**Project kick-off: six-wheeled bomb disposal robot**

Police and army bomb squads need a remote-controlled robot with six driven wheels, an arm and a gripper, so that nobody has to walk up to a suspect package. A national procurement office buys them. Each squad then fits its own tools and drives the robot out of its own van. We plan 20 a year.

**Work**
- Lift 50 kg close in, and 30 kg with the arm fully extended ahead.
- Reach 2.3 m ahead of the vehicle's centre and 2.6 m above ground, and work on any side without moving the vehicle.
- Grip flat-sided parcels up to 140 mm wide.
- Carry at least three squad tools at once. Their feet are 24 mm wide, with a 60° dovetail edge 6 mm high.
- Firing lines for those tools must need two separate acts to go live.

**Travel**
- 8 km/h on the level and 25° ramps, unloaded.
- 100 mm kerbs, and ground where one wheel of an axle stands 150 mm higher than the other.
- The vehicle must not rock while the arm works.

**Limits**
- Ready to travel: 950 mm wide, 1.8 m long, 1.4 m high, 350 kg.
- Four hours of mixed work per charge, on the squads' 48 V system. Batteries are changed in the field without tools.
- Steady rain, dust and mud.
- A stop button on the vehicle must cut drive power and hold every joint without relying on software.

**Given interface**
The squads stock quad wheels with 380 × 176 mm tyres, fixed by four M10 bolts on a 110 mm circle.

**Making**
The maker is a small sheet-metal and machining shop. It will make no mould or die for any single piece. Two fitters assemble each robot with a hoist and hand tools.

---

**What the loads ask**

Three cases size the machine: 30 kg at full stretch, 50 kg close in, and the bare robot on a ramp or thrown onto one wheel. I take 300 kg as its mass. At full reach, tipping will limit the arm before strength does, so stance and low weight come first.

**Getting 2.3 m of reach into a 1.8 m van space**

A boom of fixed length is simplest. Folded for travel, though, the long boom would make the robot about 2.04 m long. I therefore fold the lower arm backwards over the hull and let the boom telescope by 500 mm. Travelling size is then about 1.56 m long and 1.23 m high.

The lower arm is 630 mm long and the boom 1,185 mm to the wrist. The lower arm is two legs, 352 mm apart, so that the boom's root and its cylinder fit between them. A single central leg would compete with both for the same space. Each leg is a 40 mm routed aluminium frame between two 6 mm plates, which makes a closed box 52 mm thick with room for the arm's cable.

**Standing still on rough ground**

Springs would let the hull sink whenever the arm moves. Rigid axles would tilt it by about 14° with one wheel 150 mm up. I let the front and rear axles swing ±20° on crossed roller bearings and lock each with a self-contained hydraulic cylinder. Between wheels 588 mm apart, ±20° gives 201 mm of height difference.

If one end wheel carries the whole robot, the moment is 300 × 9.81 × 0.294 = 865 N m. With the axle level the lock's lever is 82 mm, so it sees 10.6 kN against the 12 kN it holds. At full swing the lever can fall to 74 mm while the raised wheel bears 341 mm out, which would ask 13.5 kN. Bronze shoes round the lock plate's rim take kerb blows past the bearing into the hull.

The middle wheels stand 88 mm further out than the end ones, which widens the stance where a sideways load tips it. At 38 mm the arm could carry nothing at full reach sideways. The other 50 mm put the tipping line 44 mm further out, which adds 290 × 0.044 / (2.56 − 0.46) = 6 kg to the load that tips the robot there. Width over the tyres is 940 mm.

**Wheels and steering**

Steered wheels would need knuckles and room for the tyres to sweep. Driving the two sides at different speeds needs neither, but it scrubs the tyres. A wheel slips at about 0.8 × 491 N × 0.19 m = 75 N m. The gearmotors give 50 N m rated and 120 N m peak, so turns on the spot use the peak.

A 25° ramp with 5% rolling resistance asks 1,380 N, or 44 N m a wheel. At 130 rpm the robot does 9.3 km/h.

Each hub runs on two 40 × 68 × 19 taper roller bearings in its own carrier, so the gearbox carries no wheel load.

**Moving the arm without hoses**

Hydraulic cylinders would need a pump and hoses. Gearmotors at shoulder and elbow would need over 1 kN m each and would sit as bulky drums on the joints. I use three electric cylinders, all standing on the turret: one for each leg and one for the boom.

In each, a 5.7 N m frameless motor turns a ball screw of 4 mm lead: 2π × 5.7 / 0.004 × 0.9 = 8 kN. At that force the screw turns back with at most 5.1 N m, and the brake holds 8 N m. The rod's weakest section, at the thread relief, is 94 mm², which gives 85 MPa.

The two shoulder cylinders have levers of 112 and 130 mm at the ends of travel, so they give at least 2 × 8 × 0.112 = 1.8 kN m. At full reach they need about 0.9 kN m, because the boom's cylinder carries the rest of the arm's moment.

The elbow is tighter. With the telescope out, 30 kg makes 294 N × 2.25 m = 660 N m, and the arm's own weight adds roughly 500 N m. With the legs fully back the lever is 142 mm, so the cylinder needs about 8 kN. That is its whole rating; the peak is 9.6 kN.

**Turret**

A sealed crossed roller ring of 295 mm carries the arm. A 100 N m gearmotor through 18 and 88 teeth gives 489 N m before losses. Arm and load overhang by about 1.5 kN m, which on a 10° slope asks 260 N m. Slewing covers 400°. A slip ring on the axis passes power and data, so no cable winds up.

**Telescope**

An 80 mm square tube with 4 mm walls slides in a 100 mm one. Fully out with 30 kg, about 510 N m bends it at the mouth: 18 MPa on 28,300 mm³. The rear guides stand 188 mm behind the mouth guide and carry 2.7 kN, or 1.1 MPa on an acetal pad of 40 × 64 mm.

A Tr20 × 4 screw moves it and locks itself. 1.5 kN asks 0.95 N m without friction, and the 3 N m gearmotor allows for an efficiency of a third.

**Wrist and jaws**

The pitch drive is a 160:1 strain wave reducer with a frameless motor, 290 N m rated. Thirty kilograms held level at mid-finger, with the wrist's weight, ask 200 N m. Fifty ask 310 N m, so 50 kg is carried with the gripper hanging. The brake holds 2.5 × 160 = 400 N m.

Roll gives 46 N m rated and 70 N m peak; 30 kg gripped 150 mm off centre asks 30 × 9.81 × 0.15 = 44 N m.

A self-locking screw pulls a bronze crosshead that swings both fingers. About 1 kN at mid-finger, at a friction of 0.3, holds 2 × 1,000 × 0.3 = 600 N against the 491 N of 50 kg. Friction grips are sized for twice the load, so each finger must press with 2 × 491 / (2 × 0.3) = 1,640 N; motor, screw, links and palm have to be worked out again, and the roll barrel with them, since the present motor fills its bore. The fingers splay as they open: 322 mm at the tips, but 164 mm between the rubber sleeves at the heels, which a wide flat parcel meets first.

**Twenty a year, with no moulds or dies**

- **Hull:** 10 and 12 mm 6061 plates, laser-cut, drilled in jigs and screwed at the edges.
- **Boxes, guard and boom skins:** folded 3 mm 5052. The boom cover is too deep for the maker's brake as one channel, so two halves are welded along the top.
- **Cylinder barrels:** sawn from stock extruded profile and bored to size.
- **Turret cheeks:** milled from 7075.
- **Finger plates and links:** laser-cut from 42CrMo4.
- **Camera pods:** nylon powder prints, which give 3 mm walls and screw bosses in one piece without a mould.
- **Bought:** motors, reducer, bearings, the cylinders' and telescope's screws, locks, wheels, and the electronics apart from three circuit boards.

**Power, stop and firing**

Two sealed 48 V, 20 Ah packs hold 1.92 kWh, which allows 480 W on average over four hours. Each sits between foam pads under a latched lid.

The stop button's two contacts hold a safety relay. When it drops, torque is disabled, the brakes and axle locks close, and the contactor opens. The telescope and jaw screws hold themselves. The two firing modules are fed only through a key on the boom and fire only on a separate command.

**Assembly and service**

The hull is screwed together round its electronics. Wheel drives and axles are built on the bench. The end walls' dowel holes are reamed through wall and side together once the screws are tight, because separately drilled pairs would not reliably line up. Deck, turret, legs, cylinders, boom and wrist follow. The turret is held 100 mm up while its leads are plugged in, so they have service loops. Four gasketed hatches reach fuses and plugs. That two fitters can do all this with a hoist and hand tools isn't shown yet: how they seat the pressed bearings and bushes has to be worked out.

**Check against the brief**

- **50 kg close in:** missed by the grip, which presses with about 1,000 N where 1,640 N are needed. By the estimated load chart, the arm carries it to 1.4 m ahead or astern with the telescope drawn in and the gripper hanging, and over the side only to 1.0 m. To be tested.
- **30 kg fully extended ahead:** missed. The chart allows 23 kg at 2.56 m, and 30 kg to about 2.2 m. The front axle must move forward, at the cost of more scrub; how far has to be worked out. With the legs fully back and the telescope out, the elbow has no margin at 30 kg, and 50 kg would overload it. The computer therefore stops moves that would ask more than the rated 8 kN of the elbow's cylinder, as it does those that would tip the robot.
- **Reach:** met, 2.56 m ahead to mid-finger and 2.95 m up to the tips.
- **Any side:** the arm gets there, but at full reach sideways it may carry only about 5 kg, by the estimated load chart. This is the price of a 940 mm width, and the brief leaves only 10 mm more. It stays open: the buyer must say what load the squads need there. If it is more, the robot needs a wider stance while it works, which isn't in the model.
- **Parcels:** the jaws take 164 mm. Only the two rubber sleeves hold a wide flat parcel, so the grip is to be tested.
- **Tools:** met, four rails for three tools. Each takes the 24 mm foot in a 26 mm pocket, with a 60° undercut 6 mm high.
- **Firing lines:** met, key and command.
- **Speed:** met, 9.3 km/h.
- **25° ramp:** met on torque; grip to be tested.
- **Kerb:** the hull clears 122 mm and the axle horns beside the wheels 92 mm. The horns lie within the tyres' radius, so the tyres meet the edge first; climbing is to be tested.
- **Uneven axle:** met at the front and rear axles, 201 mm. The middle wheels are fixed to the hull, so it tilts with them. Only one end is freed at a time, and the three axles stay in line seen from the side, so a hump, one middle wheel 150 mm up or doubly twisted ground can still lift a wheel and let the arm rock the vehicle. To ask the buyer: may the squad then move it before the arm works? If not, each middle wheel must follow the ground and lock there too.
- **No rocking:** missed on ground that lifts a wheel, and where a lock has more than 12 kN to hold; elsewhere to be tested. With its axle level, a lock holds the bare robot even on one end wheel. At full swing that case would ask 13.5 kN, over its 12 kN, and a payload adds to it: with 50 kg, 350 × 9.81 × 0.341 / 0.074 = 15.8 kN, and 350 × 9.81 × 0.294 / 0.082 = 12.3 kN even with the axle level. Should the robot reach the 350 kg that the brief allows, it would be 400 × 9.81 × 0.341 / 0.074 = 18.1 kN. The locks and their pins must therefore hold 20 kN, and room for wider barrels between end wall and battery lid has to be checked; until they do, the arm must not throw all the weight onto one end wheel.
- **Size and mass:** size met, 940 mm, 1.56 m and 1.23 m. The 300 kg is my assumption; the pieces' masses have to be added up, and the robot weighed, against the 350 kg.
- **Four hours, and changing batteries without tools:** to be tested.
- **Rain, dust and mud:** to be tested. The electronics bays in hull and wrist are sealed; the battery boxes only shed water, so the packs are sealed themselves. The boom's root is open below, round its cylinder, so water can reach what lies in it. Its four modules and the elbow's encoder are therefore bought sealed to IP67, plugs included, and the telescope's gearmotor to IP65.
- **Stop:** met in the circuit, but not yet in holding every joint: the axle locks need their 20 kN first. Holding under load is then to be tested.
- **Wheels:** met, four M10 on 110 mm.

**Open points**

- The model that follows doesn't yet have the stronger jaws and locks, the front axle further forward, or a remedy for a lifted wheel.
- Jaws, locks and the rocking on a lifted wheel hold up its release for safety, the front axle because the arm's loads depend on it.
- Also to be settled: the load needed at full reach sideways, the robot's mass, and how the fitters seat the pressed bearings and bushes.

design.py (build123d, millimetres) builds the pieces and their assembly, and ends with product, the parts list, where each made piece names the folder of its shop programs. Its other words: bodies: what moves as one, the first standing still; joins: how the copies of a body hold; joints: a tree, each at 0 in the pose drawn; stops: copies that meet at the end of a range; loops: pins that close a linkage; couples: gears, screws, belts and cables; rolls: how it runs on the floor; cables: drawn only; order: each copy with the way it comes from, and how far; show: about six seconds of the product at work; along: threaded on before the wire is fixed; yearly: how many are made in a year; spec: the ratings, loads, sizes and flows of such a product; drives: what moves each axis; tools: tool points with their payload; tolerances: datums, sizes and fits that matter, by piece. Part 1 of 6:

FILE: design.py
"""Six-wheeled bomb disposal robot with turret, two-legged lower arm, telescopic boom, wrist and gripper.

x points forward, y to the robot's left, z up. Round pieces are built about their own z axis; plates and
housings about the axis of the link that they belong to, with x along that link.
"""

import math
from functools import cache
from typing import NamedTuple

from build123d import *


# ---------------------------------------------------------------- sizes

FIT = 0.04  # running or pilot clearance, off the shaft
PRESS = 0.03  # interference of a press fit
SNUG, LIGHT, THIN_RING = 0.02, 0.011, 0.008  # interference at the seats of large, small and thin-section rolling bearings
LEAD_IN = 0.5  # chamfer on spigots, seats and shaft ends
END_PLAY, MILLED_PLAY = 1.5, 0.35  # of a pin through rolled plates and through milled cheeks: room for their coat and tolerance
PLATE = 10
SHEET, BEND_R, BEND_K = 3, 4, 0.43
COARSE = {3: 0.5, 4: 0.7, 5: 0.8, 6: 1, 8: 1.25, 10: 1.5, 12: 1.75}
CLEARANCE = {3: 3.4, 4: 4.5, 4.2: 4.5, 5: 5.5, 6: 6.6, 8: 9, 10: 11}
CLINCH = {4: (5.4, 7.9), 5: (6.4, 8.7)}  # self-clinching nuts: hole, outside
CIRCLIPS = {10: (9.6, 14, 1), 16: (15.2, 21, 1)}  # shaft: DIN 471 groove, outside, thickness
KEYS = {12: (4, 1.8), 19: (6, 2.8), 20: (6, 2.8), 55: (6, 2.8)}  # shaft: DIN 6885 key width, depth in the hub

# Wheels; along a wheel's axis z runs outward from the end of the axle tube
AXLE_PITCH, AXLE_Z = 510, 190
TYRE_W, KNOB_ROWS, KNOB_H = 176, 24, 9
RIM_D, BEAD_D = 216, 188
WHEEL_Z, WHEEL_DISC, WHEEL_PILOT = 102, 4, 58
WHEEL_PCD = 110  # quad pattern 4/110
END_AXLE_HALF, MID_AXLE_HALF = 192, 280
AXLE_D, AXLE_BORE, AXLE_PCD, AXLE_FLAT = 140, 112, 126, 66
DRIVE_FACE, CARRIER_FLANGE, CARRIER_END = 6, 22, 88
HUB_D, HUB_BEARING_D, HUB_BEARING_W, HUB_SEATS = 40, 68, 19, (45, 59)  # taper roller bearings 32008
HUB_THREAD = (14, 24)  # M40 x 1.5
HUB_SHAFT, HUB_BORE, HUB_STEP = 20, 30, 58
HUB_CAP, HUB_BOSS, HUB_COVE = (90, 7, 2), (44, 19, 4), 7  # diameter, height and edge radius; the blend between them
HORN_R = 98
HORN = [(80, 20), (102, 20, 3), (104, 50, 3), (113, 50, 4), (126, 10, 20), (122, -46, 10), (80, -50)]
SWING, SADDLE_T, SADDLE_PAD, SADDLE_WING = 20, 15, 6, (228, 46)  # end axles swing about x
LOCK_T, LOCK_R, LOCK_HUB, LOCK_RIM = 8, 136, 68, 19  # lock plate: thickness, radii of rim and hub, top of the rim
LOCK_Z, LOCK_EYE, LOCK_ANCHOR = 82, -15, 140  # a locking cylinder lies level over each swing bearing, from an eye of the plate to the wall
LOCK_D, LOCK_BORE, LOCK_ROD, LOCK_BARREL, LOCK_VALVE, LOCK_PIN, LOCK_FORK = 28, 25, 10, (16, 101), 29, 10, 18
SHOE_Y, SHOE_Z, SHOE_W, SHOE_H, SHOE_PLAY = (118, 154.5), -20, 48, 21, 0.3  # bronze shoes round the plate's rim

# Hull
HULL_IN, HULL_END, END_WALL, HULL_Z = 155, 400, 12, 122
HULL_OUT = HULL_IN + PLATE
RAMP_X, RAMP_ANGLE, RAMP_L = 166, 10, 234
DECK_Z, DECK_TOP, DECK_X, DECK_Y = 368, 398, 155, 245
SIDE_END, WALL_FOOT, WALL_TOP = 420, 134, 256  # behind the end wheels
WALL_DOWEL_HOLE, WALL_DOWEL_PILOT = 5.98, 5.5  # for a pin 6 m6; reamed through side and end wall together, from a pilot hole in the side
DRIVE_WALL_X, DRIVE_WALL_TOP, BOARD_WALL_X, BOARD_WALL_TOP, SILL_X, EAVES_X, EAVES_T = 62, 318, -212, 330, 173, 178, 4
HULL_SIDE = [(-SIDE_END, HULL_Z, 3), (RAMP_X, HULL_Z), (372, 158, 5), (388, WALL_FOOT, 5), (SIDE_END, WALL_FOOT, 5), (SIDE_END, WALL_TOP, 5), (392, WALL_TOP, 5), (380, 234, 5),
             (285, 240, 40), (238, 255, 10), (203, 312, 10), (196, 350, 5), (EAVES_X, DECK_Z), (-EAVES_X, DECK_Z), (BOARD_WALL_X, BOARD_WALL_TOP, 5), (-214, 296, 10),
             (-260, 232, 10), (-380, 232, 5), (-392, WALL_TOP, 5), (-SIDE_END, WALL_TOP, 5)]
HATCH, HATCH_RIM, HATCH_GASKET, HATCH_GAP = 88, 12, 3, 2  # service openings of the electronics bay
UPPER_PORT_D, LOWER_PORT_D = 44, 32
UPPER_LEADS = {"plus": (-7, 5, 10), "minus": (7, 5, 10), "lid": (12, -7, 6), "camera": (2, -9, 4)}  # x, y and diameter in their grommet
LOWER_LEADS = {"right wheel": (-6, -3, 8), "left wheel": (6, -3, 8), "lock": (0, 7, 4)}
GUARD_Z, GUARD_X, GUARD_Y, GUARD_ANGLE, GUARD_RAIL = 425, 138, 372, 49, 12
GUARD_SLOPE = [(116, GUARD_Y, 6), (152, 247, 6), (128, 167, 2), (98, 167, 2), (98, 0), (32, 0), (32, DECK_Y, 3)]  # down the slope, y

# Battery boxes; x runs away from the turret, z = 0 is the lid's top
FRONT_BOX, REAR_BOX, BOX_TILT = (213, 358), (-225, 325), 17
TUB_X, TUB_DEPTH, TUB_HALF = (4, 174), 140, 154.5
CUSHION, CUSHION_FITTED, SIDE_CUSHION = 10, 7.4, 9  # foam pads on and beside each battery
PACK_TOP, PACK_PLUG, PACK_RECESS = -30, (110, 146, -70, -42), (30, 40)  # its plug lies far from the grommet, and the leads stand up in a recess while it lifts out
LID_L, LID_FACET, LID_SKIRT, LID_VISOR, VISOR_ANGLE = 220, 14, 34, 40, 25
HANDLE_X, HANDLE_PITCH, HANDLE_Y, HANDLE_H, HANDLE_D = 115, 156, 112, 46, 26
LATCH_X = 95
POD_W, POD_WALL, POD_END = 70, 3, 411
FRONT_POD_TOP, STOP_BUTTON_X, MAIN_SWITCH_X = 388, 272, 368
BEZEL_H, BEZEL_T, FRONT_EYE_Z, REAR_EYE_Z = 62, 18, 361, 357
POD_CHEEK, BOW_D, BOW_PITCH, BOW_H = (359, 360), 3, 46, 24

# Turret
RING_Z, RING_BORE, RING_D, RING_W, RING_PCD = 385, 160, 295, 35, (184, 270)  # crossed roller ring
TURRET_Z, TURRET_TOP, TURRET_R, TURRET_EARS = 421, 436, 172, (-86, 46, 226)
SKIRT_H = 15  # it passes 5 over the guard's edge
SLEW_MODULE, SLEW_TEETH, SLEW_PINION_TEETH, SLEW_GEAR_Z, SLEW_FACE, GEAR_SPIGOT = 2.5, 88, 18, 332, 25, 4
SLEW_MOTOR_X, SLEW_MOTOR_Z = -SLEW_MODULE * (SLEW_TEETH + SLEW_PINION_TEETH) / 2, 314
PINION_HUB, PINION_L, PINION_JOURNAL, PINION_SEAT = 38, 50, 30, 34
TURRET_SPIGOT, CABLE_PORT = RING_Z + RING_W - 3, (58, 0, 36)  # x, y, diameter
TURRET_LEADS = {"trunk": (-9, 0, 12), "right shoulder": (3, -11, 9), "elbow": (11, 0, 9), "left shoulder": (3, 11, 9), "camera": (-7, -11.5, 4), "encoder": (-7, 11.5, 4)}
COLLECTOR_D, COLLECTOR_Z, COLLECTOR_BAR = 86, 216, 6  # the turret's slip ring
SHOULDER, ANCHOR = (-22, 469), (142, 497)
CHEEK_T, CHEEK_GAP = 12, 28.8
CHEEK_DOWEL_HOLE = 5 + FIT  # cheeks and lugs slip over the pins 5 m6 that are pressed into the plate
CHEEK_NOSE = [(172, 490, 17), (141, 526, 16), (107, 473, 9)]
CHEEK = [(-86, TURRET_TOP), (46, TURRET_TOP), (116, 448, 60), *CHEEK_NOSE, (60, 473, 45), (2, 524, 45), (-72, 500, 55)]
ANCHOR_LUG = [(100, TURRET_TOP), (164, TURRET_TOP), (160, 504, 17), *CHEEK_NOSE[1:], (100, 455, 10)]
SHAFT_D, BUSH_D, CAP_D, CAP_T, PIN_D = 35, 39, 56, 10, 16

# Lower arm; x runs from shoulder to elbow, z to its back
LEG_L, LEG_ANGLE, LEG_Y, LEG_GAP, LEG_PLATE, LEG_BOSS = 630, 141, 176, 40, 6, 30
LEG_HALF = LEG_GAP / 2 + LEG_PLATE
LEG_PIN = (591, -99)
SHOULDER_RANGE, ELBOW_RANGE = [-5, 83], [-14, 108]  # the ends are the cylinders'; the elbow reaches them with the legs fully back and fully forward
LEG = [(659, 6), (649, -38, 30), (599, -124, 18), (536, -100, 10), (524, -61, 22), (412, -52, 80), (348, -42, 80), (232, -53, 150), (100, -56, 100),
       (22, -38, 20), (10, -20), (-8, 6), (97, 94, 8), (165, 25, 10), (439, 50, 60), (520, 47, 2), (502, 27, 3), (531, 21, 10), (582, -3, 8), (612, 20)]
LEG_FRONT_ROW = [(72, -41), (112, -45), (152, -45), (192, -45), (232, -43), (272, -40), (311, -36), (350, -33), (385, -38), (416, -43), (450, -45),
                 (484, -47), (520, -51), (561, -57), (590, -58), (620, -63), (636, -39)]
LEG_BACK_ROW = [(74, 15), (114, 15), (152, 15), (193, 15), (233, 16), (274, 18), (311, 19), (348, 19), (382, 19), (485, 17), (524, 10), (559, -3), (588, -13)]
LEG_FRAME = [(-30, -22, 26), (60, -48, 20), (105, -53, 60), (215, -53, 100), (348, -41, 80), (412, -51, 80), (510, -58, 60), (560, -66, 40), (624, -72, 8), (647, -37, 20),
             (668, 22, 26), (616, 32, 26), (584, -6, 12), (520, 20, 40), (480, 25, 60), (330, 28, 100), (165, 23, 100), (-30, 30, 26)]
LEG_HOLLOW = [(38, -28, 9), (105, -37, 60), (215, -37, 100), (348, -25, 80), (412, -35, 80), (560, -49, 40), (625, -51, 9), (520, 3, 40), (480, 9, 60),
              (330, 11, 100), (165, 7, 100), (38, 7, 9)]
LEG_CLAMP = (439, 19)

# Electric cylinders; z runs from the foot's pin along the rod
CYL_W, CYL_CORNER, CYL_BORE, CYL_TIES = 75, 9, 63, 56.5  # ISO 15552, size 63
CYL_FOOT, CYL_BLOCK, CYL_BARREL, CYL_HEAD, CYL_FACE, CYL_NOSE = 20, 50, 68, 358, 388, 417
ROD_D, ROD_BORE, ROD_EYE, EYE_THREAD, EYE_W, FOOT_BEVEL = 22, 16.5, 42, 18, 20, 8
FORK_HALF = EYE_W / 2 + 0.6
RECESS_L, RECESS_R, RECESS_DEPTH = 16, 3.5, 1.5
STROKE, OVERRUN, SHOULDER_SHUT, ELBOW_SHUT = 236, 1.5, 478, 522  # from stop to stop; each switch trips its overrun before a stop, beyond the joints' ranges
BALL_D, BALL_LEAD, BALL_NUT_D, COLLAR_D, PISTON_D, STEADY_D = 16, 4, 28, 20, 30, 60
CYL_BRAKE, CYL_BEARING, CYL_SLEEVE, CYL_NUT, CYL_STATOR, CYL_STACK = 64, 74, 99, 109, 114, 130
CYL_STEADY = CYL_STATOR + CYL_STACK + 14
CYL_UNION, UNION_D, UNION_L, NUT_NOSE = CYL_NUT + 33, 25, 18, 9
CYL_BRAKE_D, CYL_BRAKE_L, ROD_MAGNET_D = 65, 30, 16
BRAKE_D, BRAKE_L, JOURNAL_D, JOURNAL_FLAT = 54, 26, 12, 5.5

# Boom; x runs from the elbow to the wrist
BOOM_ANGLE, BOOM_L, BOOM_AXIS = 12, 1185, 8
BOOM_PIN = (262, -28)  # the elbow rod keeps a lever of 119 or more in every pose, and meets its stop 42 short of dead centre
ROOT_HALF, ROOT_BACK, ROOT_KNEE, ROOT_END, ROOT_FLOOR, ROOT_TOP = 144, -33, 217, 398, -28, 114
ROOT_FACET, FACET_ANGLE, ROOF_KNEE, ROOF_ANGLE, TAPER = (43, 45), 30, 372, 15, 17
SPINE_IN, SPINE_T, FLANGE_X, FLANGE_T = 60, 15, 340, 12
SPINE_OUT = SPINE_IN + SPINE_T
OUTER_TUBE, OUTER_WALL, OUTER_END = 100, 5, 1106
INNER_TUBE, INNER_WALL, INNER_X = 80, 4, (378, 1108)
PLUG_W = INNER_TUBE - 2 * INNER_WALL - 0.2
GUIDE_L, GUIDE_PLAY, TELESCOPE, SCREW_LEAD, NUT_X = 40, 0.2, 500, 4, 372
SMALL_MODULE, TELESCOPE_TEETH, TELESCOPE_GEAR_L, TELESCOPE_MOTOR_X, CONDUIT_L = 1.5, 40, 20, 280, 616
TELESCOPE_MOTOR_Z = BOOM_AXIS + SMALL_MODULE * TELESCOPE_TEETH
SCREW_GUARD_D, SCREW_GUARD_X, NECK_X = 36, (385, 1012), 1018
COVER_AT, COVER_TILT, COVER_L, COVER_HALF, FLARE_X = (519, 79), 1.5, 593, OUTER_TUBE / 2 + SHEET, -4
COVER_SIDE = [(598, 9, 1), (598, 24, 2), (592, 55, 60), (606, 108, 2), (606, 117, 2), (450, 136, 30), (365, 115, 150), (270, 114, 90), (220, 142, 15), (205, 162, 10),
              (112, 154, 300), (-4, 117, 2), (-120, 113, 2), (-120, -22, 2), (-12, 2, 2), (-9, 9, 1)]  # along the top, depth below it
COVER_EYES, EYE_R, EYE_HOLE = [(206, 142), (464, 144)], 21, 18
PANEL_AT, PANEL_WINDOW, PANEL_SHIFT = (-42, 52), (58, 56), -3
MAST_X, MAST_PITCH, MAST_Y, MAST_TOP = 357, 28, -118, 258
RAIL_L, RAIL_W, RAIL_H, RAIL_STOP, RAIL_RISER = 100, 44, 17, 27, 20
RAIL_POCKET, RAIL_HALF, RAIL_FLOOR = (-42, 24), 13, 7  # takes an accessory's dovetailed foot
DOVETAIL_D, DOVETAIL_H, DOVETAIL_ANGLE = 16, 6, 60
RADIO_X, RADIO_Y, RADIO_W, RADIO_H, RADIO_NOSE, RADIO_BEVEL = (50, 370), 62, 100, 61, 44, 7
RADIO_LID = (44, 424, 164, 192)  # from x, to x, from z, to z
SEAM_Z, SEAM_W, SEAM_DEPTH = 178, 3, 1

# Wrist pitch drive; z runs along the pitch axis to the left
DRUM_D, SPLINE_D, SPLINE_Z, SPLINE_W, CUP_Z, PITCH_RATIO = 150, 135, -12, 17, -40.6, 160
PITCH_STACK, PITCH_WALL, PITCH_BRAKE, TRUNNION_D, TRUNNION_SEAT = (14, 29), (37, 46), 49, 70, 90
DRUM_BORE, PLUG_SEAT, PLUG_T, SNAP_RING_D, SNAP_RING_T = 108, 60, 3, 61.4, 1.5
TRUNNION_W, TRUNNION_COLLAR, TRUNNION_LIP, TRUNNION_PLAY = 10, 76, 83, 0.2  # each pitch bearing holds the wrist one way, between a collar and a lip
RIM_ROOM_D, RIM_ROOM = 103, 1.5  # round the flexspline's rim

# Wrist and gripper; x runs from the pitch axis to the finger tips
WRIST_ANGLE, WRIST_IN, WRIST_CHEEK_T = -73, 80, 12
WRIST_OUT = WRIST_IN + WRIST_CHEEK_T
WRIST_SIDE = [(-60, -66, 8), (-99, -39, 10), (-105, 28, 10), (-15, 102, 10), (52, 106, 4), (54, 70, 7), (207, 58, 4), (207, -60, 4)]
WRIST_PLATES, WRIST_PLATE_X, WRIST_PLUG = (38, -56), 80, (40, -6)
WRIST_WINDOW, WINDOW_R, WINDOW_RIM = (88, 170, -33, 25), 11, 6  # reaches the wrist's plugs; a gasket lies in its rim
WRIST_LEADS = {"cable": (70, 28, 9), "motor lead": (56, -30, 5), "brake lead": (70, -28, 4)}  # y, z and diameter in the end wall
GROMMET_WALL, MOTOR_CAP_D, PITCH_LEAD_HOLE, DUCT_D, DOG_D, DOG_SEAT = 2, 38, 7, 14, 22, 28
DUCT_LEADS = {"firing": (0, 2.5, 4), "camera": (0, -3, 3)}
BLOCK_X, BLOCK_STEP, BLOCK_END, BLOCK_H, BLOCK_HALF, ROLL_PLATE = 186, 218, 300, 114, 67, 8
ROLL_TEETH, ROLL_PINION_TEETH, SPINDLE_D, ROLL_SEAT, ROLL_BEARINGS, ROLL_GEAR_X = 58, 18, 55, 72, (214, 281), 199
ROLL_PINION_L, TERMINAL_ROOM, TERMINAL_DEPTH = 22, (BLOCK_STEP + 8, BLOCK_END - 12, -43, 43), 24
ROLL_MOTOR_Y = SMALL_MODULE * (ROLL_TEETH + ROLL_PINION_TEETH) / 2
ROLL_BUSH_SEAT, ROLL_BUSH_L = 14, 6  # a bush carries the end of the roll pinion's shaft
SLIP_RING_GAP = 20  # room for the jaw motor's plug
BARREL_D, BARREL_END, JAW_MOTOR_X, JAW_BEARING_X = 78, 354, 288, 319
PALM_BASE, PALM_END, PALM_W, PALM_H, PALM_GAP = 366, 404, 110, 48, 30.6
DRIVE_PIVOT, DRIVE_KNUCKLE, GUIDE_PIVOT, GUIDE_KNUCKLE = (392, 36), (470, 42), (385, 10), (490, 11)
CROSSHEAD_PIN, CROSSHEAD_L, JAW_NUT_L, JAW_TRAVEL, JAW_LEAD, ROLLER_D, JAW_JOURNAL, JAW_SEAT = (378, 15), 22, 36, 28, 2, 12, 15, 45
LINK_T, LINK_GAP, LINK_POST, TIP_X = 5, 20, (432, 39), 648
GUIDE_T, GUIDE_W, GUIDE_PIN, PIVOT_PIN = 6, 19, 10, 12  # a fingertip grip puts 3.3 kN into each guide link, 4.1 kN at the peak: 56 and 68 MPa on its smaller bush
GUIDE_Z = (PALM_H + GUIDE_T) / 2 + 0.3
GUIDE_GRIP = 2 * GUIDE_Z + GUIDE_T + 0.4
FINGER = [(450, 53, 9), (560, 48, 120), (612, 28, 80), (TIP_X, 6, 2), (TIP_X, 0, 1), (612, 0, 3), (586, 18, 40), (540, 22, 50), (508, 2, 6), (485, 2, 9)]
FINGER_POSTS = [(520, 32), (562, 34), (600, 21)]
FINGER_TEETH, TOOTH_PITCH, TOOTH_FLANK = (512, 644), 7, 3

UP, DOWN, FORE, AFT, LEFT, RIGHT = (0, 0, 1), (0, 0, -1), (1, 0, 0), (-1, 0, 0), (0, 1, 0), (0, -1, 0)
SIDES = (-1, 1)
ON_BASE = (Align.CENTER, Align.CENTER, Align.MIN)
HANGING = (Align.CENTER, Align.CENTER, Align.MAX)
CUT = Mode.SUBTRACT
HERE, FLIP, ABOUT = Location(), Rot(180, 0, 0), Rot(0, 0, 180)


# ---------------------------------------------------------------- frames

def sin(degrees):
    return math.sin(math.radians(degrees))


def cos(degrees):
    return math.cos(math.radians(degrees))


def tan(degrees):
    return math.tan(math.radians(degrees))


def link(at, angle):
    """The frame of a link whose axis lies at (x, z) and whose x rises by angle."""
    return Pos(at[0], 0, at[1]) * Rot(0, -angle, 0)


def facing(x, y, z, way):
    """A place whose z axis points that way."""
    return Location(Plane((x, y, z), x_dir=LEFT if way[0] else FORE, z_dir=way))


def both_sides(y, spots):
    """Places on the right and left faces at y, looking outward."""
    return [facing(x, s * y, z, (0, s, 0)) for s in SIDES for x, z in spots]


def bolt_circle(pcd, count, z, start=0, way=UP):
    return [facing(pcd / 2 * cos(start + 360 * k / count), pcd / 2 * sin(start + 360 * k / count), z, way) for k in range(count)]


def side(y):
    """A sketch plane in x and z; it extrudes to the right."""
    return Plane.XZ.offset(-y)


def across(x):
    """A sketch plane in y and z; it extrudes forward."""
    return Plane.YZ.offset(x)


def level(z):
    return Plane.XY.offset(z)


def point(frame, *at):
    return list((frame * Pos(*at)).position)


def heading(frame, way):
    return [round(v, 6) for v in (frame * Pos(*way)).position - frame.position]


LOWER_ARM = link(SHOULDER, LEG_ANGLE)
LEGS = {"right": LOWER_ARM * Pos(0, -LEG_Y, 0), "left": LOWER_ARM * Pos(0, LEG_Y, 0)}
BOOM = LOWER_ARM * link((LEG_L, 0), BOOM_ANGLE - LEG_ANGLE)
WRIST_ON_BOOM = link((BOOM_L, BOOM_AXIS), WRIST_ANGLE - BOOM_ANGLE)
WRIST = BOOM * WRIST_ON_BOOM
PITCH_AXIS = facing(0, 0, 0, LEFT)
DRUM = Pos(BOOM_L, 0, BOOM_AXIS) * PITCH_AXIS
ROLL_AXIS = facing(0, 0, 0, FORE)
ENDS = {"front": HERE, "rear": ABOUT}
END_AXLES = {end: turn * Pos(AXLE_PITCH, 0, AXLE_Z) for end, turn in ENDS.items()}
SWING_AXIS = facing(HULL_END + END_WALL - AXLE_PITCH, 0, 0, FORE)
LOCK_MIDDLE = AXLE_PITCH - AXLE_FLAT - SADDLE_T - SADDLE_PAD - LOCK_T / 2 - HULL_END - END_WALL  # of the lock plate, from the wall
LOCK_STUD, LOCK = Pos(LOCK_ANCHOR, LOCK_Z), Pos(LOCK_ANCHOR, LOCK_Z, LOCK_MIDDLE) * ABOUT  # these and the shoes are seen from the swing axis
SHOES = [Pos(0, SHOE_Z) * turn for turn in (HERE, ABOUT)]
BOXES = {"front": link(FRONT_BOX, -BOX_TILT), "rear": link(REAR_BOX, 0) * ABOUT}
BEZELS = {"front": facing(POD_END, 0, FRONT_EYE_Z, FORE), "rear": ABOUT * facing(POD_END, 0, REAR_EYE_Z, FORE)}
STOP_SEAT, SWITCH_SEAT = (Pos(x, 0, FRONT_POD_TOP) for x in (STOP_BUTTON_X, MAIN_SWITCH_X))
LATCHES = [Location(Plane((LATCH_X, s * TUB_HALF, 0), x_dir=UP, z_dir=(0, s, 0))) for s in SIDES]
LID_SOCKETS = {name: facing(95, y, -SHEET, DOWN) for name, y in (("lid", -13), ("camera", 13))}
LID_PINS = [facing(x, s * 127, -SHEET, DOWN) for x in (TUB_X[0] + SHEET + 3.5, TUB_X[1] - SHEET - 3.5) for s in SIDES]  # locate the lid inside the tub's end walls
LID_VENT = Pos(113, -56, 0)
CHARGING_SEAT = facing(-266, -POD_W / 2, 387, RIGHT)
CAMERA_GUARDS = [Pos(s * 29, 0, BEZEL_T) for s in SIDES]
RAMP = link((RAMP_X + 2, HULL_Z + 0.5), RAMP_ANGLE)
MID_DRIVES = both_sides(MID_AXLE_HALF, [(0, AXLE_Z)])
END_DRIVES = both_sides(END_AXLE_HALF, [(0, 0)])
SLEW_MOTOR = Pos(SLEW_MOTOR_X, 0, SLEW_MOTOR_Z)
TURRET_CAMERA = Pos(128, -88, TURRET_TOP)
SHOULDER_ENCODER = facing(SHOULDER[0], CHEEK_GAP + CHEEK_T - LEG_Y, SHOULDER[1], LEFT)
ELBOW_ENCODER = facing(0, -SPINE_IN, 0, LEFT)
HULL_SERVOS = {name: facing(DRIVE_WALL_X + PLATE, y, z, FORE) for name, y, z in (
    ("turret", 77, 272), ("rear left wheel", 127, 272), ("front left wheel", 127, 182), ("middle left wheel", 77, 182),
    ("middle right wheel", -77, 182), ("front right wheel", -127, 182), ("rear right wheel", -127, 272))}
RELAY_SEAT = facing(DRIVE_WALL_X + PLATE, -77, 272, FORE)
TURRET_SERVOS = {name: facing(0, y, TURRET_SPIGOT, DOWN) * Rot(0, 0, 90) for name, y in (("right shoulder", -45), ("elbow", 0), ("left shoulder", 45))}
SIDE_HATCHES, FRONT_HATCHES = both_sides(HULL_OUT, [(-142, 262)]), [facing(RAMP_X, s * 90, 270, FORE) for s in SIDES]
UPPER_PORTS = {"front": facing(RAMP_X, 0, 334, FORE), "rear": ABOUT * facing(-BOARD_WALL_X, -22, 302, FORE)}
LOWER_PORTS = {"front": facing(RAMP_X, 0, 158, FORE), "rear": facing(BOARD_WALL_X, 0, 158, AFT)}
ROOT_SERVO, ROOT_FIRING = (facing(x, -SPINE_OUT, 58, RIGHT) for x in (138, 70))
POWER_BOARDS = [facing(BOARD_WALL_X + PLATE + 10, s * 98, 250, FORE) for s in SIDES]
STOP_BOARD = facing(DRIVE_WALL_X + PLATE + 10, 0, 260, FORE)
COMBINER, CHOPPER = (facing(-12, s * HULL_IN, 296, (0, -s, 0)) for s in SIDES)
FUSE_BOXES = [facing(-82, s * HULL_IN, 226, (0, -s, 0)) * Rot(0, 0, s * 90) for s in SIDES]  # x points up
COMPUTER, CONVERTER, CONTACTOR = (Pos(x, y, HULL_Z + PLATE) for x, y in ((-125, -100), (-125, 100), (15, 0)))
LEAD_SCREW = facing(FLANGE_X, 0, BOOM_AXIS, FORE)
CONDUIT = facing(TELESCOPE_MOTOR_X + PLATE + 1, 27.5, BOOM_AXIS + 27.5, FORE)
TELESCOPE_MOTOR = facing(TELESCOPE_MOTOR_X, 0, TELESCOPE_MOTOR_Z, FORE)
TUBE_FACES = [Pos(INNER_X[0] + GUIDE_L / 2, 0, BOOM_AXIS) * Rot(90 * k, 0, 0) * Pos(0, 0, INNER_TUBE / 2) for k in range(4)]
TAPERS = [Pos(ROOT_KNEE, s * ROOT_HALF, 0) * Rot(0, 0, -s * TAPER) for s in SIDES]
SKIN_MODULES = [at * facing(40, -s * SHEET, 57, (0, -s, 0)) for at, s in zip(TAPERS, SIDES)]
COVER = link(COVER_AT, -COVER_TILT)
PANEL = COVER * Pos(FLARE_X + 0.2, -COVER_HALF, 0) * Rot(0, 0, TAPER) * facing(PANEL_AT[0] - FLARE_X, SHEET, -PANEL_AT[1], RIGHT)
RADIOS = [Pos(x, RADIO_Y - 20, ROOT_TOP + 2 * SHEET) for x in (125, 270)]
MAST_RAIL, ROOT_RAIL, COVER_RAIL = Pos(MAST_X, MAST_Y - 31, MAST_TOP), Pos(88, -110, ROOT_TOP + SHEET), COVER * Pos(128, -16, 0)
WRIST_RAIL = Pos(140, -30, WRIST_PLATES[0] + PLATE + RAIL_RISER)
WRIST_NODE = Pos(112, -25, WRIST_PLATES[1] + PLATE)
ROLL_MOTOR = facing(BLOCK_X - ROLL_PLATE, ROLL_MOTOR_Y, 0, FORE)
ROLL_BUSH_AT = facing(ROLL_BEARINGS[0], ROLL_MOTOR_Y, 0, AFT)
SLIP_RING = facing(BLOCK_X - ROLL_PLATE - SLIP_RING_GAP, 0, 0, AFT)
WRIST_DRIVE, WRIST_FIRING = facing(103, -25, WRIST_PLATES[0], DOWN), facing(264, TERMINAL_DEPTH - BLOCK_HALF, 0, RIGHT)
GRIPPER_CAMERA = facing(282, 0, -BLOCK_H / 2, DOWN)
WRIST_PANEL = facing(260, -BLOCK_HALF - HATCH_GAP - SHEET, 0, RIGHT)
WRIST_PORTS = {name: facing(WRIST_PLATE_X - SHEET, y, z, AFT) for name, (y, z, _) in WRIST_LEADS.items()}
PITCH_PORTS = {"motor lead": Pos(-43.5, 0, PITCH_WALL[1]), "brake lead": facing(-38, 0, 72, AFT)}
RED_POSTS, BRIGHT_POSTS = ([(x, y) for x in (-18, -4)] for y in (12, -12))
PANEL_LAMP, PANEL_BUTTONS = [(14, 12)], [(14, 0), (14, -12)]
PANEL_HOLES, PANEL_CLEAT = RED_POSTS + BRIGHT_POSTS + PANEL_LAMP + PANEL_BUTTONS, Pos(-44, 9, SHEET) * ABOUT
WRIST_REST = [(193, 57), (BLOCK_END + 1, 57), (BLOCK_END + 1, 43, 2), (340, 43, 3), (338, 64, 6), (308, 70, 3), (304, 66, 2), (238, 66, 3), (232, 82, 3), (193, 84, 3)]
REST_Y, REST_T = WRIST_RAIL.position.Y, 15


# ---------------------------------------------------------------- screws, class 10.9; they and the rod unions go in with thread-locker

class Screws(NamedTuple):
    """A pattern of like screws. Each place lies under a head (on top of a countersunk one); grip is what the shank passes before its thread bites."""
    name: str
    standard: str
    d: float
    length: float
    grip: float
    places: list
    sunk: float = 0

    def at(self, *frames):
        return self._replace(places=[frame * place for frame in frames for place in self.places])

    def seen_from(self, frame):
        return self.at(frame.inverse())

    def threads(self):
        """The tapped holes of a bought part that takes these screws."""
        return [dict(thread(self.d, COARSE[self.d], 0, 0), **{"from": point(p, 0, 0, -self.grip), "to": point(p, 0, 0, -self.reach)}) for p in self.places]

    @property
    def reach(self):
        return self.length + 4 * COARSE.get(self.d, 0.5)


def thread(d, pitch, start, end, male=False):
    return {"male": male, "d": d, "pitch": pitch, "from": [0, 0, start], "to": [0, 0, end]}


CAP, BUTTON, FLUSH, GRUB, TAPPING = "ISO4762", "ISO7380", "ISO10642", "ISO4026", "TAPPING"

WHEEL_BOLTS = Screws("Wheel bolt", BUTTON, 10, 16, WHEEL_DISC, bolt_circle(WHEEL_PCD, 4, WHEEL_Z + WHEEL_DISC / 2, 45))
HUB_CAP_SCREW = Screws("Hub cap screw", CAP, 6, 20, 12, [Pos(0, 0, 116)])
WHEEL_MOTOR_SCREWS = Screws("Wheel motor screw", CAP, 6, 25, CARRIER_FLANGE - DRIVE_FACE, bolt_circle(96, 4, CARRIER_FLANGE))
CARRIER_SCREWS = Screws("Carrier screw", CAP, 6, 35, CARRIER_FLANGE, bolt_circle(AXLE_PCD, 6, CARRIER_FLANGE, 30))
MID_CARRIER_SCREWS = CARRIER_SCREWS._replace(name="Middle carrier screw", length=25, grip=CARRIER_FLANGE - PLATE)
STUB_SCREWS = Screws("Stub screw", CAP, 6, 25, PLATE, [at for start in (-50, -30, 30, 50) for at in bolt_circle(AXLE_PCD, 2, HULL_IN - MID_AXLE_HALF, start, DOWN)])
SADDLE_GRIP = SADDLE_T + SADDLE_PAD + LOCK_T
SADDLE_SCREWS = Screws("Saddle screw", FLUSH, 8, 40, SADDLE_GRIP, [facing(-AXLE_FLAT - SADDLE_GRIP, s * y, z, AFT) for s in SIDES for y, z in ((78, -10), (78, 10), (104, 0))])
SWING_OUTER_SCREWS = Screws("Swing bearing screw", CAP, 5, 20, 9.5, bolt_circle(105, 8, 9.5, 22.5, DOWN), 5.5)
SWING_INNER_SCREWS = Screws("Axle screw", CAP, 5, 25, END_WALL - 1.5, bolt_circle(65, 8, 5.5 - END_WALL, 0, DOWN), 5.5)
SHOE_SCREWS = Screws("Shoe screw", FLUSH, 8, 30, END_WALL, [facing(144, s * 14, -END_WALL, DOWN) for s in SIDES])
HULL_SCREWS = Screws("Hull screw", BUTTON, 5, 20, PLATE, both_sides(HULL_OUT, [
    *[(x, HULL_Z + PLATE / 2) for x in (-370, -270, -170, -80, 100, 150)],
    *[point(RAMP, x, 0, PLATE / 2)[::2] for x in (20, 120, 215)],
    *[(x + PLATE / 2, z) for x in (DRIVE_WALL_X, BOARD_WALL_X) for z in (145, 245, 305)],
    *[(SILL_X + PLATE / 2, z) for z in (166, 200)],
    *[(RAMP_X - PLATE / 2, z) for z in (150, 208, 350)]]))
BAY_ROOF_SCREWS = HULL_SCREWS._replace(places=both_sides(HULL_OUT, [(-196, 340.5), (-181, 357)]))
HATCH_SCREWS = Screws("Hatch screw", BUTTON, 4, 12, SHEET + HATCH_GAP, [Pos(a * (HATCH / 2 + 4), b * (HATCH / 2 + 4), SHEET + HATCH_GAP) for a in SIDES for b in SIDES])
END_WALL_SCREWS = Screws("End wall screw", BUTTON, 6, 25, PLATE, both_sides(HULL_OUT, [(HULL_END + END_WALL / 2, z) for z in (170, 198, 216, 234)]))
WALL_DOWELS = both_sides(HULL_OUT, [(HULL_END + END_WALL / 2, z) for z in (WALL_FOOT + 9, WALL_TOP - 9)])
DECK_SCREWS = Screws("Deck screw", CAP, 5, 35, 24, [Pos(x, s * (HULL_IN + PLATE / 2), DECK_Z + 24) for s in SIDES for x in (-140, -110, -70, 0, 70, 110, 140)], 6)
GUARD_RAIL_SCREWS = Screws("Guard rail screw", CAP, 6, 25, GUARD_RAIL, both_sides(DECK_Y + GUARD_RAIL, [(x, 386) for x in (-120, 0, 120)]))
GUARD_SCREWS = Screws("Guard screw", FLUSH, 4, 12, SHEET, [Pos(x, s * (DECK_Y + GUARD_RAIL / 2), GUARD_Z) for s in SIDES for x in (-105, 0, 105)])
RING_SCREWS = Screws("Slewing ring screw", CAP, 10, 40, 24, bolt_circle(RING_PCD[1], 12, 24, 15), 11)
TURRET_SCREWS = Screws("Turret screw", FLUSH, 10, 30, 16, bolt_circle(RING_PCD[0], 12, TURRET_TOP - RING_Z))
SLEW_GEAR_SCREWS = Screws("Turret gear screw", FLUSH, 10, 70, RING_Z - SLEW_GEAR_Z, bolt_circle(RING_PCD[0], 6, SLEW_GEAR_Z - RING_Z, 0, DOWN))
SLEW_MOTOR_SCREWS = Screws("Turret motor screw", CAP, 6, 16, 7, bolt_circle(65, 4, 7, 45), 7)
SLEW_BRACKET_SCREWS = Screws("Motor bridge screw", CAP, 8, 70, DECK_Z - SLEW_MOTOR_Z, [facing(-9, s * y, 0, DOWN) for s in SIDES for y in (68, 86)])
PINION_GRUB = Screws("Pinion set screw", GRUB, 5, 8, -1, [facing(-17.5 + FIT / 2, 0, PINION_HUB - 5, AFT)])
COLLECTOR_BAR_SCREWS = Screws("Slip ring carrier screw", CAP, 5, 16, COLLECTOR_BAR, [facing(a * 8, b * 84, SLEW_GEAR_Z - COLLECTOR_BAR, DOWN) for a in SIDES for b in SIDES])
COLLECTOR_SCREWS = Screws("Turret slip ring screw", FLUSH, 4, 12, COLLECTOR_BAR, bolt_circle(68, 4, SLEW_GEAR_Z, 45))
TETHER_SCREW = Screws("Tether screw", BUTTON, 5, 12, 1, [Pos(DRIVE_WALL_X + PLATE / 2, 0, DRIVE_WALL_TOP + 1)])
TURRET_SERVO_SCREWS = Screws("Turret servo screw", FLUSH, 4, 25, TURRET_TOP - TURRET_SPIGOT, [facing(0, s * 25, TURRET_SPIGOT - TURRET_TOP, DOWN) for s in SIDES]).at(*TURRET_SERVOS.values())
SERVO_SCREWS = Screws("Servo screw", CAP, 4, 16, PLATE, [facing(0, s * 25, -PLATE, DOWN) for s in SIDES])
ROOT_SERVO_SCREWS = Screws("Root servo screw", CAP, 4, 20, SPINE_T, [facing(0, s * 25, -SPINE_T, DOWN) for s in SIDES])
MODULE_SCREWS = Screws("Module screw", BUTTON, 5, 10, SHEET, [facing(0, s * 25, -SHEET, DOWN) for s in SIDES])
NODE_SCREWS = Screws("Wrist module screw", BUTTON, 5, 16, PLATE, SERVO_SCREWS.places).at(WRIST_NODE)
UNIT_SCREWS = Screws("Unit screw", CAP, 4, 12, 4, [Pos(s * 58, 0, 4) for s in SIDES])
CONTACTOR_SCREWS = UNIT_SCREWS._replace(places=[Pos(0, s * 34, 4) for s in SIDES])
FUSE_SCREWS = UNIT_SCREWS._replace(places=[Pos(s * 30, 0, 4) for s in SIDES])
RADIO_SCREWS = UNIT_SCREWS._replace(grip=4 + SHEET)
BOARD_W, BOARD_H, BOARD_T, BOARD_EDGE = 100, 110, 1.6, 5
BOARD_HOLES = [(a * (BOARD_W / 2 - BOARD_EDGE), b * (BOARD_H / 2 - BOARD_EDGE)) for a in SIDES for b in SIDES]
POWER_STUDS = {"plus": (12, -38), "minus": (-12, -38)}
BRANCH_PLUGS = [(15 * k - 37.5, 34) for k in range(6)]
STOP_PLUGS = {"supply": (-24, -46), "enable": (-4, -46), "contactor": (12, -46), "precharge": (30, -46), "front lock": (40, -22), "rear lock": (40, -4), "wheel bus": (40, 18),
              "computer": (-22, 46), "lid": (4, 46), "arm bus": (26, 46), "safety relay": (-41, 16)}
FUSE_Y = 6
BOARD_SCREWS = Screws("Board screw", CAP, 3, 6, BOARD_T, [Pos(x, y, BOARD_T) for x, y in BOARD_HOLES])
BOARD_STUDS = Screws("Board spacer", CAP, 3, 6, 0, [Pos(x, y, -10) for x, y in BOARD_HOLES])
TUB_SCREWS = Screws("Tub screw", BUTTON, 5, 16, HULL_OUT - TUB_HALF, both_sides(HULL_OUT, [(x, -118) for x in (28, 64, 145)]))
HANDLE_SCREWS = Screws("Handle screw", BUTTON, 8, 16, SHEET, [facing(s * HANDLE_PITCH / 2, 0, -SHEET, DOWN) for s in SIDES])
HANDLES = [Pos(HANDLE_X, s * HANDLE_Y, 0) for s in SIDES]
LATCH_SCREWS = Screws("Latch screw", BUTTON, 4, 8, 2, [Pos(x, 0, 2) for x in (-48, -62)])
CATCH_SCREWS = LATCH_SCREWS._replace(places=[Pos(-23, s * 6, SHEET + 3.2) for s in SIDES])
POD_SCREWS = Screws("Pod screw", TAPPING, 4.2, 13, SHEET, [facing(x, s * 27, -SHEET, DOWN) for s in SIDES for x in (40, 150)])
BEZEL_SCREWS = Screws("Bezel screw", TAPPING, 4.2, 22, 13, [Pos(a * 26, b * 14, 13) for a in SIDES for b in SIDES], 5)
CHEEK_YS = [s * LEG_Y + t * (CHEEK_GAP + CHEEK_T / 2) for s in SIDES for t in SIDES]
LUG_YS = [s * (CHEEK_GAP + CHEEK_T / 2) for s in SIDES]
CHEEK_SCREWS = Screws("Cheek screw", CAP, 6, 20, 8, [facing(x, 0, TURRET_TOP - 8, DOWN) for x in (-72, -54, 10, 36)], 7)
LUG_SCREWS = CHEEK_SCREWS._replace(places=[facing(x, 0, TURRET_TOP - 8, DOWN) for x in (118, 132, 146)])
CHEEK_DOWELS, LUG_DOWELS = ([Pos(x, 0, TURRET_TOP) for x in xs] for xs in ((-38, 23), (106, 157)))  # line up the bores
SKIRT_SCREWS = Screws("Skirt screw", FLUSH, 5, 25, 15, bolt_circle(326, 4, TURRET_TOP, 40))
CAMERA_SCREWS = Screws("Camera screw", CAP, 4, 12, 4, [Pos(0, s * 22, 4) for s in SIDES])
READER_SCREWS = Screws("Reader screw", CAP, 3, 16, 10, [Pos(45, s * 14, 10) for s in SIDES])
RING_GRUB = Screws("Encoder ring screw", GRUB, 4, 6, -1, [facing(-SHAFT_D / 2 - 6 + FIT / 2, 0, 15, AFT)])
SHAFT_CAP_SCREW = Screws("Shaft cap screw", FLUSH, 8, 25, CAP_T, [Pos(0, 0, CAP_T)])
SHAFT_FLAT = 16.5
SHOULDER_GRUB = Screws("Shaft set screw", GRUB, 8, 12, -6, [facing(0, 0, -SHAFT_FLAT - 12, DOWN)])
ELBOW_GRUB = SHOULDER_GRUB._replace(places=[Pos(LEG_L, 0, SHAFT_FLAT + 12)])
LEG_SCREWS = Screws("Leg screw", BUTTON, 5, 16, LEG_PLATE, both_sides(LEG_HALF, LEG_FRONT_ROW + LEG_BACK_ROW))
LEG_CLAMP_SCREWS = Screws("Leg clamp screw", BUTTON, 5, 25, LEG_PLATE + PLATE, [Pos(s * 25, 0, PLATE) for s in SIDES])
LEG_CLAMPS = both_sides(LEG_HALF, [LEG_CLAMP])
CYL_CORNERS = [(a * CYL_TIES / 2, b * CYL_TIES / 2) for a in SIDES for b in SIDES]
FOOT_SCREWS = Screws("Cylinder foot screw", CAP, 8, 55, CYL_BARREL - CYL_FOOT - 9, [facing(x, y, CYL_FOOT + 9, DOWN) for x, y in CYL_CORNERS], 9)
HEAD_SCREWS = Screws("Cylinder head screw", CAP, 8, 40, 21, [Pos(x, y, CYL_HEAD + 21) for x, y in CYL_CORNERS], 9)
THRUST_SCREWS = Screws("Thrust bearing screw", CAP, 6, 35, 25, bolt_circle(42, 3, 25))
BRAKE_SCREWS = Screws("Brake screw", CAP, 3, 25, 19, bolt_circle(46, 3, 19, 180), 7)
CYL_BRAKE_SCREWS = Screws("Cylinder brake screw", CAP, 4, 30, 22, bolt_circle(54, 3, 22, 90), CYL_BRAKE_L - 22)
ENCODER_SCREWS = Screws("Motor encoder screw", CAP, 3, 6, 3, [Pos(0, s * 16, 3) for s in SIDES], 4)
SLEEVE_GRUB = Screws("Sleeve set screw", GRUB, 4, 5, -1, [facing(COLLAR_D / 2 + 4.5, 0, CYL_SLEEVE + 4, FORE)])
FLANGE_SCREWS = Screws("Boom flange screw", CAP, 8, 30, FLANGE_T, [facing(FLANGE_X + FLANGE_T, s * (SPINE_IN + SPINE_T / 2), z, FORE) for s in SIDES for z in (-16, 10, 74, 100)])
YOKE_SCREWS = Screws("Yoke screw", CAP, 8, 30, SPINE_T, both_sides(SPINE_OUT, [(218, 6), (BOOM_PIN[0], 6)]))
MOTOR_PLATE_SCREWS = Screws("Motor plate screw", CAP, 5, 25, SPINE_T, both_sides(SPINE_OUT, [(TELESCOPE_MOTOR_X + PLATE / 2, TELESCOPE_MOTOR_Z + s * 20) for s in SIDES]))
TELESCOPE_MOTOR_SCREWS = Screws("Telescope motor screw", FLUSH, 5, 16, PLATE, bolt_circle(40, 4, PLATE, 45))
GEAR_GRUB = Screws("Gear set screw", GRUB, 4, 5, -1, [facing(-11 + FIT / 2, 0, 4, AFT)])
NUT_SCREWS = Screws("Lead nut screw", CAP, 5, 20, 10, bolt_circle(45, 4, NUT_X - FLANGE_X - 10, 0, DOWN))
PAD_T = (OUTER_TUBE - INNER_TUBE) / 2 - OUTER_WALL - GUIDE_PLAY
PAD_SCREWS = Screws("Pad screw", FLUSH, 5, 16, 8.4, [Pos(0, s * 14, PAD_T - 0.5) for s in SIDES], 0.5)

NECK_SCREWS = Screws("Neck screw", FLUSH, 5, 16, INNER_WALL + 0.1, [facing(x, y, BOOM_AXIS + s * INNER_TUBE / 2, (0, 0, s)) for s in SIDES for x in (1030, 1052) for y in (-18, 18)])
ROOF_SCREWS = Screws("Roof screw", FLUSH, 4, 12, SHEET, [Pos(x, s * (SPINE_IN + SPINE_T / 2), ROOT_TOP + SHEET) for s in SIDES for x in (70, 200, 295)])
BELLY_SCREWS = Screws("Belly screw", BUTTON, 5, 12, SHEET, [facing(x, s * (SPINE_IN + SPINE_T / 2), ROOT_FLOOR - SHEET, DOWN) for s in SIDES for x in (50, 170, 310)])
SKIN_SCREWS = Screws("Skin screw", BUTTON, 5, 10, SHEET + 0.1, both_sides(ROOT_HALF, [(190, -16)]))
COVER_SCREWS = Screws("Cover screw", BUTTON, 5, 8, SHEET, both_sides(COVER_HALF, [(533, -22), (660, -22), (734, 44), (734, 9)]))
GUIDE_SCREWS = Screws("Guide screw", BUTTON, 5, 12, SHEET, both_sides(COVER_HALF, [(1096, 37), (1096, -1)]))
PANEL_SCREWS = Screws("Panel screw", BUTTON, 5, 8, SHEET, [Pos(-54, y, SHEET) for y in (-2, 20)])
HOOK_SCREWS = Screws("Hook screw", CAP, 4, 12, 7.5, [facing(x, -20, BOOM_AXIS - OUTER_TUBE / 2 - 7.5, DOWN) for x in (436, 452)])
MAST_FOOT_SCREWS = Screws("Mast foot screw", BUTTON, 5, 12, SHEET, [TAPERS[0] * facing(x, SHEET, z, LEFT) for x, z in ((152, 20), (178, -15), (178, 85))])
MAST_SCREWS = Screws("Mast screw", CAP, 5, 25, 16, [facing(0, MAST_Y - 16, z, RIGHT) for z in (-12, 52)])
MAST_RIBS = [Pos(MAST_X + s * MAST_PITCH / 2, 0, 0) for s in SIDES]
RAIL_SCREWS = Screws("Rail screw", FLUSH, 5, 16, RAIL_FLOOR, [Pos(s * MAST_PITCH / 2, 0, RAIL_FLOOR) for s in SIDES])
RISER_SCREWS = RAIL_SCREWS._replace(name="Wrist rail screw", length=35, grip=RAIL_FLOOR + RAIL_RISER)
RADIO_LID_SCREWS = Screws("Radio lid screw", BUTTON, 5, 10, 4, [Pos(0, RADIO_Y, 0) * p for p in both_sides(RADIO_W / 2 + 4, [(70, 170), (396, 170)])])
EARTH_SCREW = Screws("Earthing screw", BUTTON, 4, 6, 0, [facing(266, RADIO_Y - RADIO_W / 2, 135, RIGHT)])
SPLINE_SCREWS = Screws("Circular spline screw", CAP, 6, 70, PITCH_WALL[1] - SPLINE_Z, bolt_circle(120, 12, PITCH_WALL[1], 15))
CUP_SCREWS = Screws("Flexspline screw", CAP, 8, 20, 8.5, bolt_circle(50, 8, CUP_Z + 8.5))
DRUM_SCREWS = Screws("Drum screw", CAP, 6, 20, PLATE, bolt_circle(132, 6, -PLUG_W / 2 - PLATE, 0, DOWN))
RETAINER_SCREWS = Screws("Retainer screw", FLUSH, 4, 12, SHEET, bolt_circle(42, 3, PITCH_WALL[0] - SHEET, 0, DOWN))
TRUNNION_SCREWS = Screws("Trunnion screw", FLUSH, 8, 25, WRIST_CHEEK_T, bolt_circle(54, 8, -WRIST_OUT, 22.5, DOWN))
WRIST_SCREWS = Screws("Wrist cheek screw", FLUSH, 8, 25, WRIST_CHEEK_T, both_sides(WRIST_OUT, [(196, -32), (196, 26)]))
WRIST_COVER_SCREWS = Screws("Wrist cover screw", BUTTON, 5, 25, WRIST_CHEEK_T + SHEET, both_sides(WRIST_OUT + SHEET, [(x, z + PLATE / 2) for x in (86, 193) for z in WRIST_PLATES]))
WRIST_PLATE_SCREWS = Screws("Wrist plate screw", FLUSH, 5, 20, WRIST_CHEEK_T, both_sides(WRIST_OUT, [(160, z + PLATE / 2) for z in WRIST_PLATES]))
ROLL_PLATE_SCREWS = Screws("Roll plate screw", CAP, 5, 16, ROLL_PLATE, [facing(BLOCK_X - ROLL_PLATE, s * 48, z, AFT) for s in SIDES for z in (-38, 30)])
ROLL_MOTOR_SCREWS = Screws("Roll motor screw", FLUSH, 4, 16, ROLL_PLATE, bolt_circle(33, 4, ROLL_PLATE, 45))
JAW_MOTOR_SCREWS = Screws("Jaw motor screw", CAP, 4, 12, 6, bolt_circle(31, 4, 6, 45))
SLIP_RING_SCREWS = Screws("Slip ring screw", CAP, 3, 8, 3, bolt_circle(35, 3, 3))
SLIP_RING_STUDS = Screws("Slip ring spacer", CAP, 3, 6, 0, bolt_circle(35, 3, -SLIP_RING_GAP))
DOG_GRUB = Screws("Dog set screw", GRUB, 4, 6, -1.5, [facing(-10, 0, SLIP_RING.position.X + 5.5, AFT)])
WRIST_DRIVE_SCREWS = SERVO_SCREWS._replace(name="Wrist drive screw", standard=FLUSH)
FIRING_SCREWS = Screws("Firing module screw", CAP, 3, 16, 8, [Pos(0, s * 23, 8) for s in SIDES], 4)
BLOCK_COVER_SCREWS = Screws("Block cover screw", BUTTON, 4, 12, SHEET + HATCH_GAP, both_sides(BLOCK_HALF + HATCH_GAP + SHEET, [(x, s * 51) for x in (228, 292) for s in SIDES]))
WRIST_WALL_SCREWS = Screws("Wrist wall screw", FLUSH, 4, 12, SHEET, [facing(WRIST_PLATE_X - SHEET, y, z + PLATE / 2, AFT) for y in (-55, 0, 55) for z in WRIST_PLATES])
REST_SCREWS = Screws("Rest screw", BUTTON, 5, 20, 9, [Pos(x, REST_Y, BLOCK_H / 2 + 9) for x in (254, 290)])
PALM_SCREWS = Screws("Palm screw", CAP, 6, 16, 5, [facing(BARREL_END + 5, a * 29, b * 8, FORE) for a in SIDES for b in SIDES], 7)
PIVOT_GRUB_X = GUIDE_PIVOT[0] + PIVOT_PIN / 2 + 12
PIVOT_GRUBS = Screws("Guide pivot set screw", GRUB, 4, 12, PIVOT_GRUB_X - PALM_END, [facing(PIVOT_GRUB_X, a * GUIDE_PIVOT[1], b * (PALM_H + PALM_GAP) / 4, FORE) for a in SIDES for b in SIDES])
FINGER_SCREWS = Screws("Finger screw", BUTTON, 5, 12, LINK_T, [facing(x, y, s * (PALM_GAP / 2 + LINK_T), (0, 0, s)) for s in SIDES for x, y in FINGER_POSTS])


# ---------------------------------------------------------------- features

def outline(corners, mode=Mode.ADD):
    """Adds a polygon to the open sketch; a third number rounds that corner."""
    with BuildSketch(mode=Mode.PRIVATE) as shape:
        spots = [corner[:2] for corner in corners]
        clockwise = sum((b[0] - a[0]) * (b[1] + a[1]) for a, b in zip(spots, spots[1:] + spots[:1])) > 0
        Polygon(*(spots[::-1] if clockwise else spots), align=None)
        for x, y, radius in (corner for corner in corners if len(corner) == 3):
            fillet(shape.vertices().sort_by_distance((x, y, 0))[0], radius)
    add(shape.sketch, mode=mode)


def mirrored(corners):
    """These corners, and back along their images across the x axis."""
    return [*corners, *[(c[0], -c[1], *c[2:]) for c in reversed(corners)]]


def rectangle(x0, x1, y0, y1, radius=0, mode=Mode.ADD):
    with Locations(((x0 + x1) / 2, (y0 + y1) / 2)):
        if radius:
            RectangleRounded(abs(x1 - x0), abs(y1 - y0), radius, mode=mode)
        else:
            Rectangle(abs(x1 - x0), abs(y1 - y0), mode=mode)


def discs(d, *centres, mode=Mode.ADD):
    with Locations(*centres):
        Circle(d / 2, mode=mode)


def bar(a, b, width, mode=Mode.ADD):
    """A round-ended bar between two centres, in the open sketch."""
    with Locations(((a[0] + b[0]) / 2, (a[1] + b[1]) / 2)):
        SlotCenterToCenter(math.dist(a, b), width, rotation=math.degrees(math.atan2(b[1] - a[1], b[0] - a[0])), mode=mode)


def block(x0, x1, y0, y1, z0, z1, mode=Mode.ADD):
    with Locations(((x0 + x1) / 2, (y0 + y1) / 2, (z0 + z1) / 2)):
        Box(abs(x1 - x0), abs(y1 - y0), abs(z1 - z0), mode=mode)


def rod(d, z0, z1, *places, mode=Mode.ADD):
    """A cylinder along the z axis of each place."""
    with Locations(*[place * Pos(0, 0, min(z0, z1)) for place in places or [HERE]]):
        Cylinder(d / 2, abs(z1 - z0), align=ON_BASE, mode=mode)


def bore(d, z0, z1, *places):
    rod(d, z0, z1, *places, mode=CUT)


def turned(*corners, mode=Mode.ADD):
    """Revolves a section of (diameter, z) corners about z; a third number chamfers that corner."""
    with BuildSketch(Plane.XZ, mode=Mode.PRIVATE) as section:
        Polygon(*[(corner[0] / 2, corner[1]) for corner in corners], align=None)
        for d, z, size in (corner for corner in corners if len(corner) == 3):
            chamfer(section.vertices().sort_by_distance((d / 2, z, 0))[0], size)
    revolve(section.sketch, Axis.Z, mode=mode)


def clear(*patterns):
    """Clearance holes for these screws, countersunk or counterbored as they need."""
    for screws in patterns:
        hole = CLEARANCE[screws.d]
        bore(hole, -screws.grip - 0.05, 0.05, *screws.places)
        if screws.standard == FLUSH:
            with Locations(*[place * Pos(0, 0, screws.sunk) for place in screws.places]):
                rim = 1.12 * screws.d + screws.sunk
                Cone(hole / 2, rim, rim - hole / 2, align=HANGING, mode=CUT)
        elif screws.sunk:
            bore({3: 6.5, 4: 8, 4.2: 9, 5: 10, 6: 11, 8: 14, 10: 17.5}[screws.d], 0, screws.sunk, *screws.places)


def tap(*patterns, through=0):
    """Tapped holes for these screws: blind, or through a wall so thick."""
    for screws in patterns:
        d = 3.3 if screws.standard == TAPPING else screws.d
        bore(d, -screws.grip + 0.1, -screws.grip - through - 0.1 if through else -screws.reach, *screws.places)


def clinch(*patterns):
    """Holes for the steel nuts that take these screws in sheet."""
    for screws in patterns:
        bore(CLINCH[screws.d][0], 0.1 - screws.grip, -screws.grip - SHEET - 0.1, *screws.places)


def ports(*places):
    """Short M5 threads for blanking screws."""
    bore(5, -9, 0, *places)


def keyway(shaft, z0, z1):
    width, depth = KEYS[shaft]
    block(0, shaft / 2 + depth, -width / 2, width / 2, z0, z1, CUT)


def teeth(module, count, z0, z1):
    """Adds a spur gear with 20 degree involute flanks and a tooth on +x; the backlash is a twentieth of the module."""
    pitch_r = module * count / 2
    base, root, tip = pitch_r * cos(20), pitch_r - 1.25 * module, pitch_r + module

    def flank(r, tooth, hand):
        roll = math.acos(min(base / r, 1))
        half = (math.pi / 2 - 0.05) / count + tan(20) - math.radians(20) - math.tan(roll) + roll
        angle = 2 * math.pi * tooth / count + hand * half
        return r * math.cos(angle), r * math.sin(angle)

    start = max(base, root)
    with BuildSketch(level(z0), mode=Mode.PRIVATE) as gear:
        with BuildLine():
            for k in range(count):
                for hand in SIDES:
                    ThreePointArc(*[flank(r, k, hand) for r in (start, (start + tip) / 2, tip)])
                    if start > root:
                        Line(flank(root, k, hand), flank(start, k, hand))
                Line(flank(tip, k, -1), flank(tip, k, 1))
                Line(flank(root, k, 1), flank(root, k + 1, -1))
        make_face()
    extrude(gear.sketch, z1 - z0, dir=UP)


class Blank(NamedTuple):
    """A flat sheet and its bends, outermost first. A bend (from, to, angle) folds what lies left of its line, upward if positive; the base point stays on the plane."""
    flat: Sketch
    bends: list
    plane: Plane
    base: tuple


def allowance(angle):
    return math.radians(abs(angle)) * (BEND_R + BEND_K * SHEET)


def setback(angle):
    """From the sharp outside corner of a bend back to its line in the flat."""
    return (BEND_R + SHEET) * tan(abs(angle) / 2) - allowance(angle) / 2
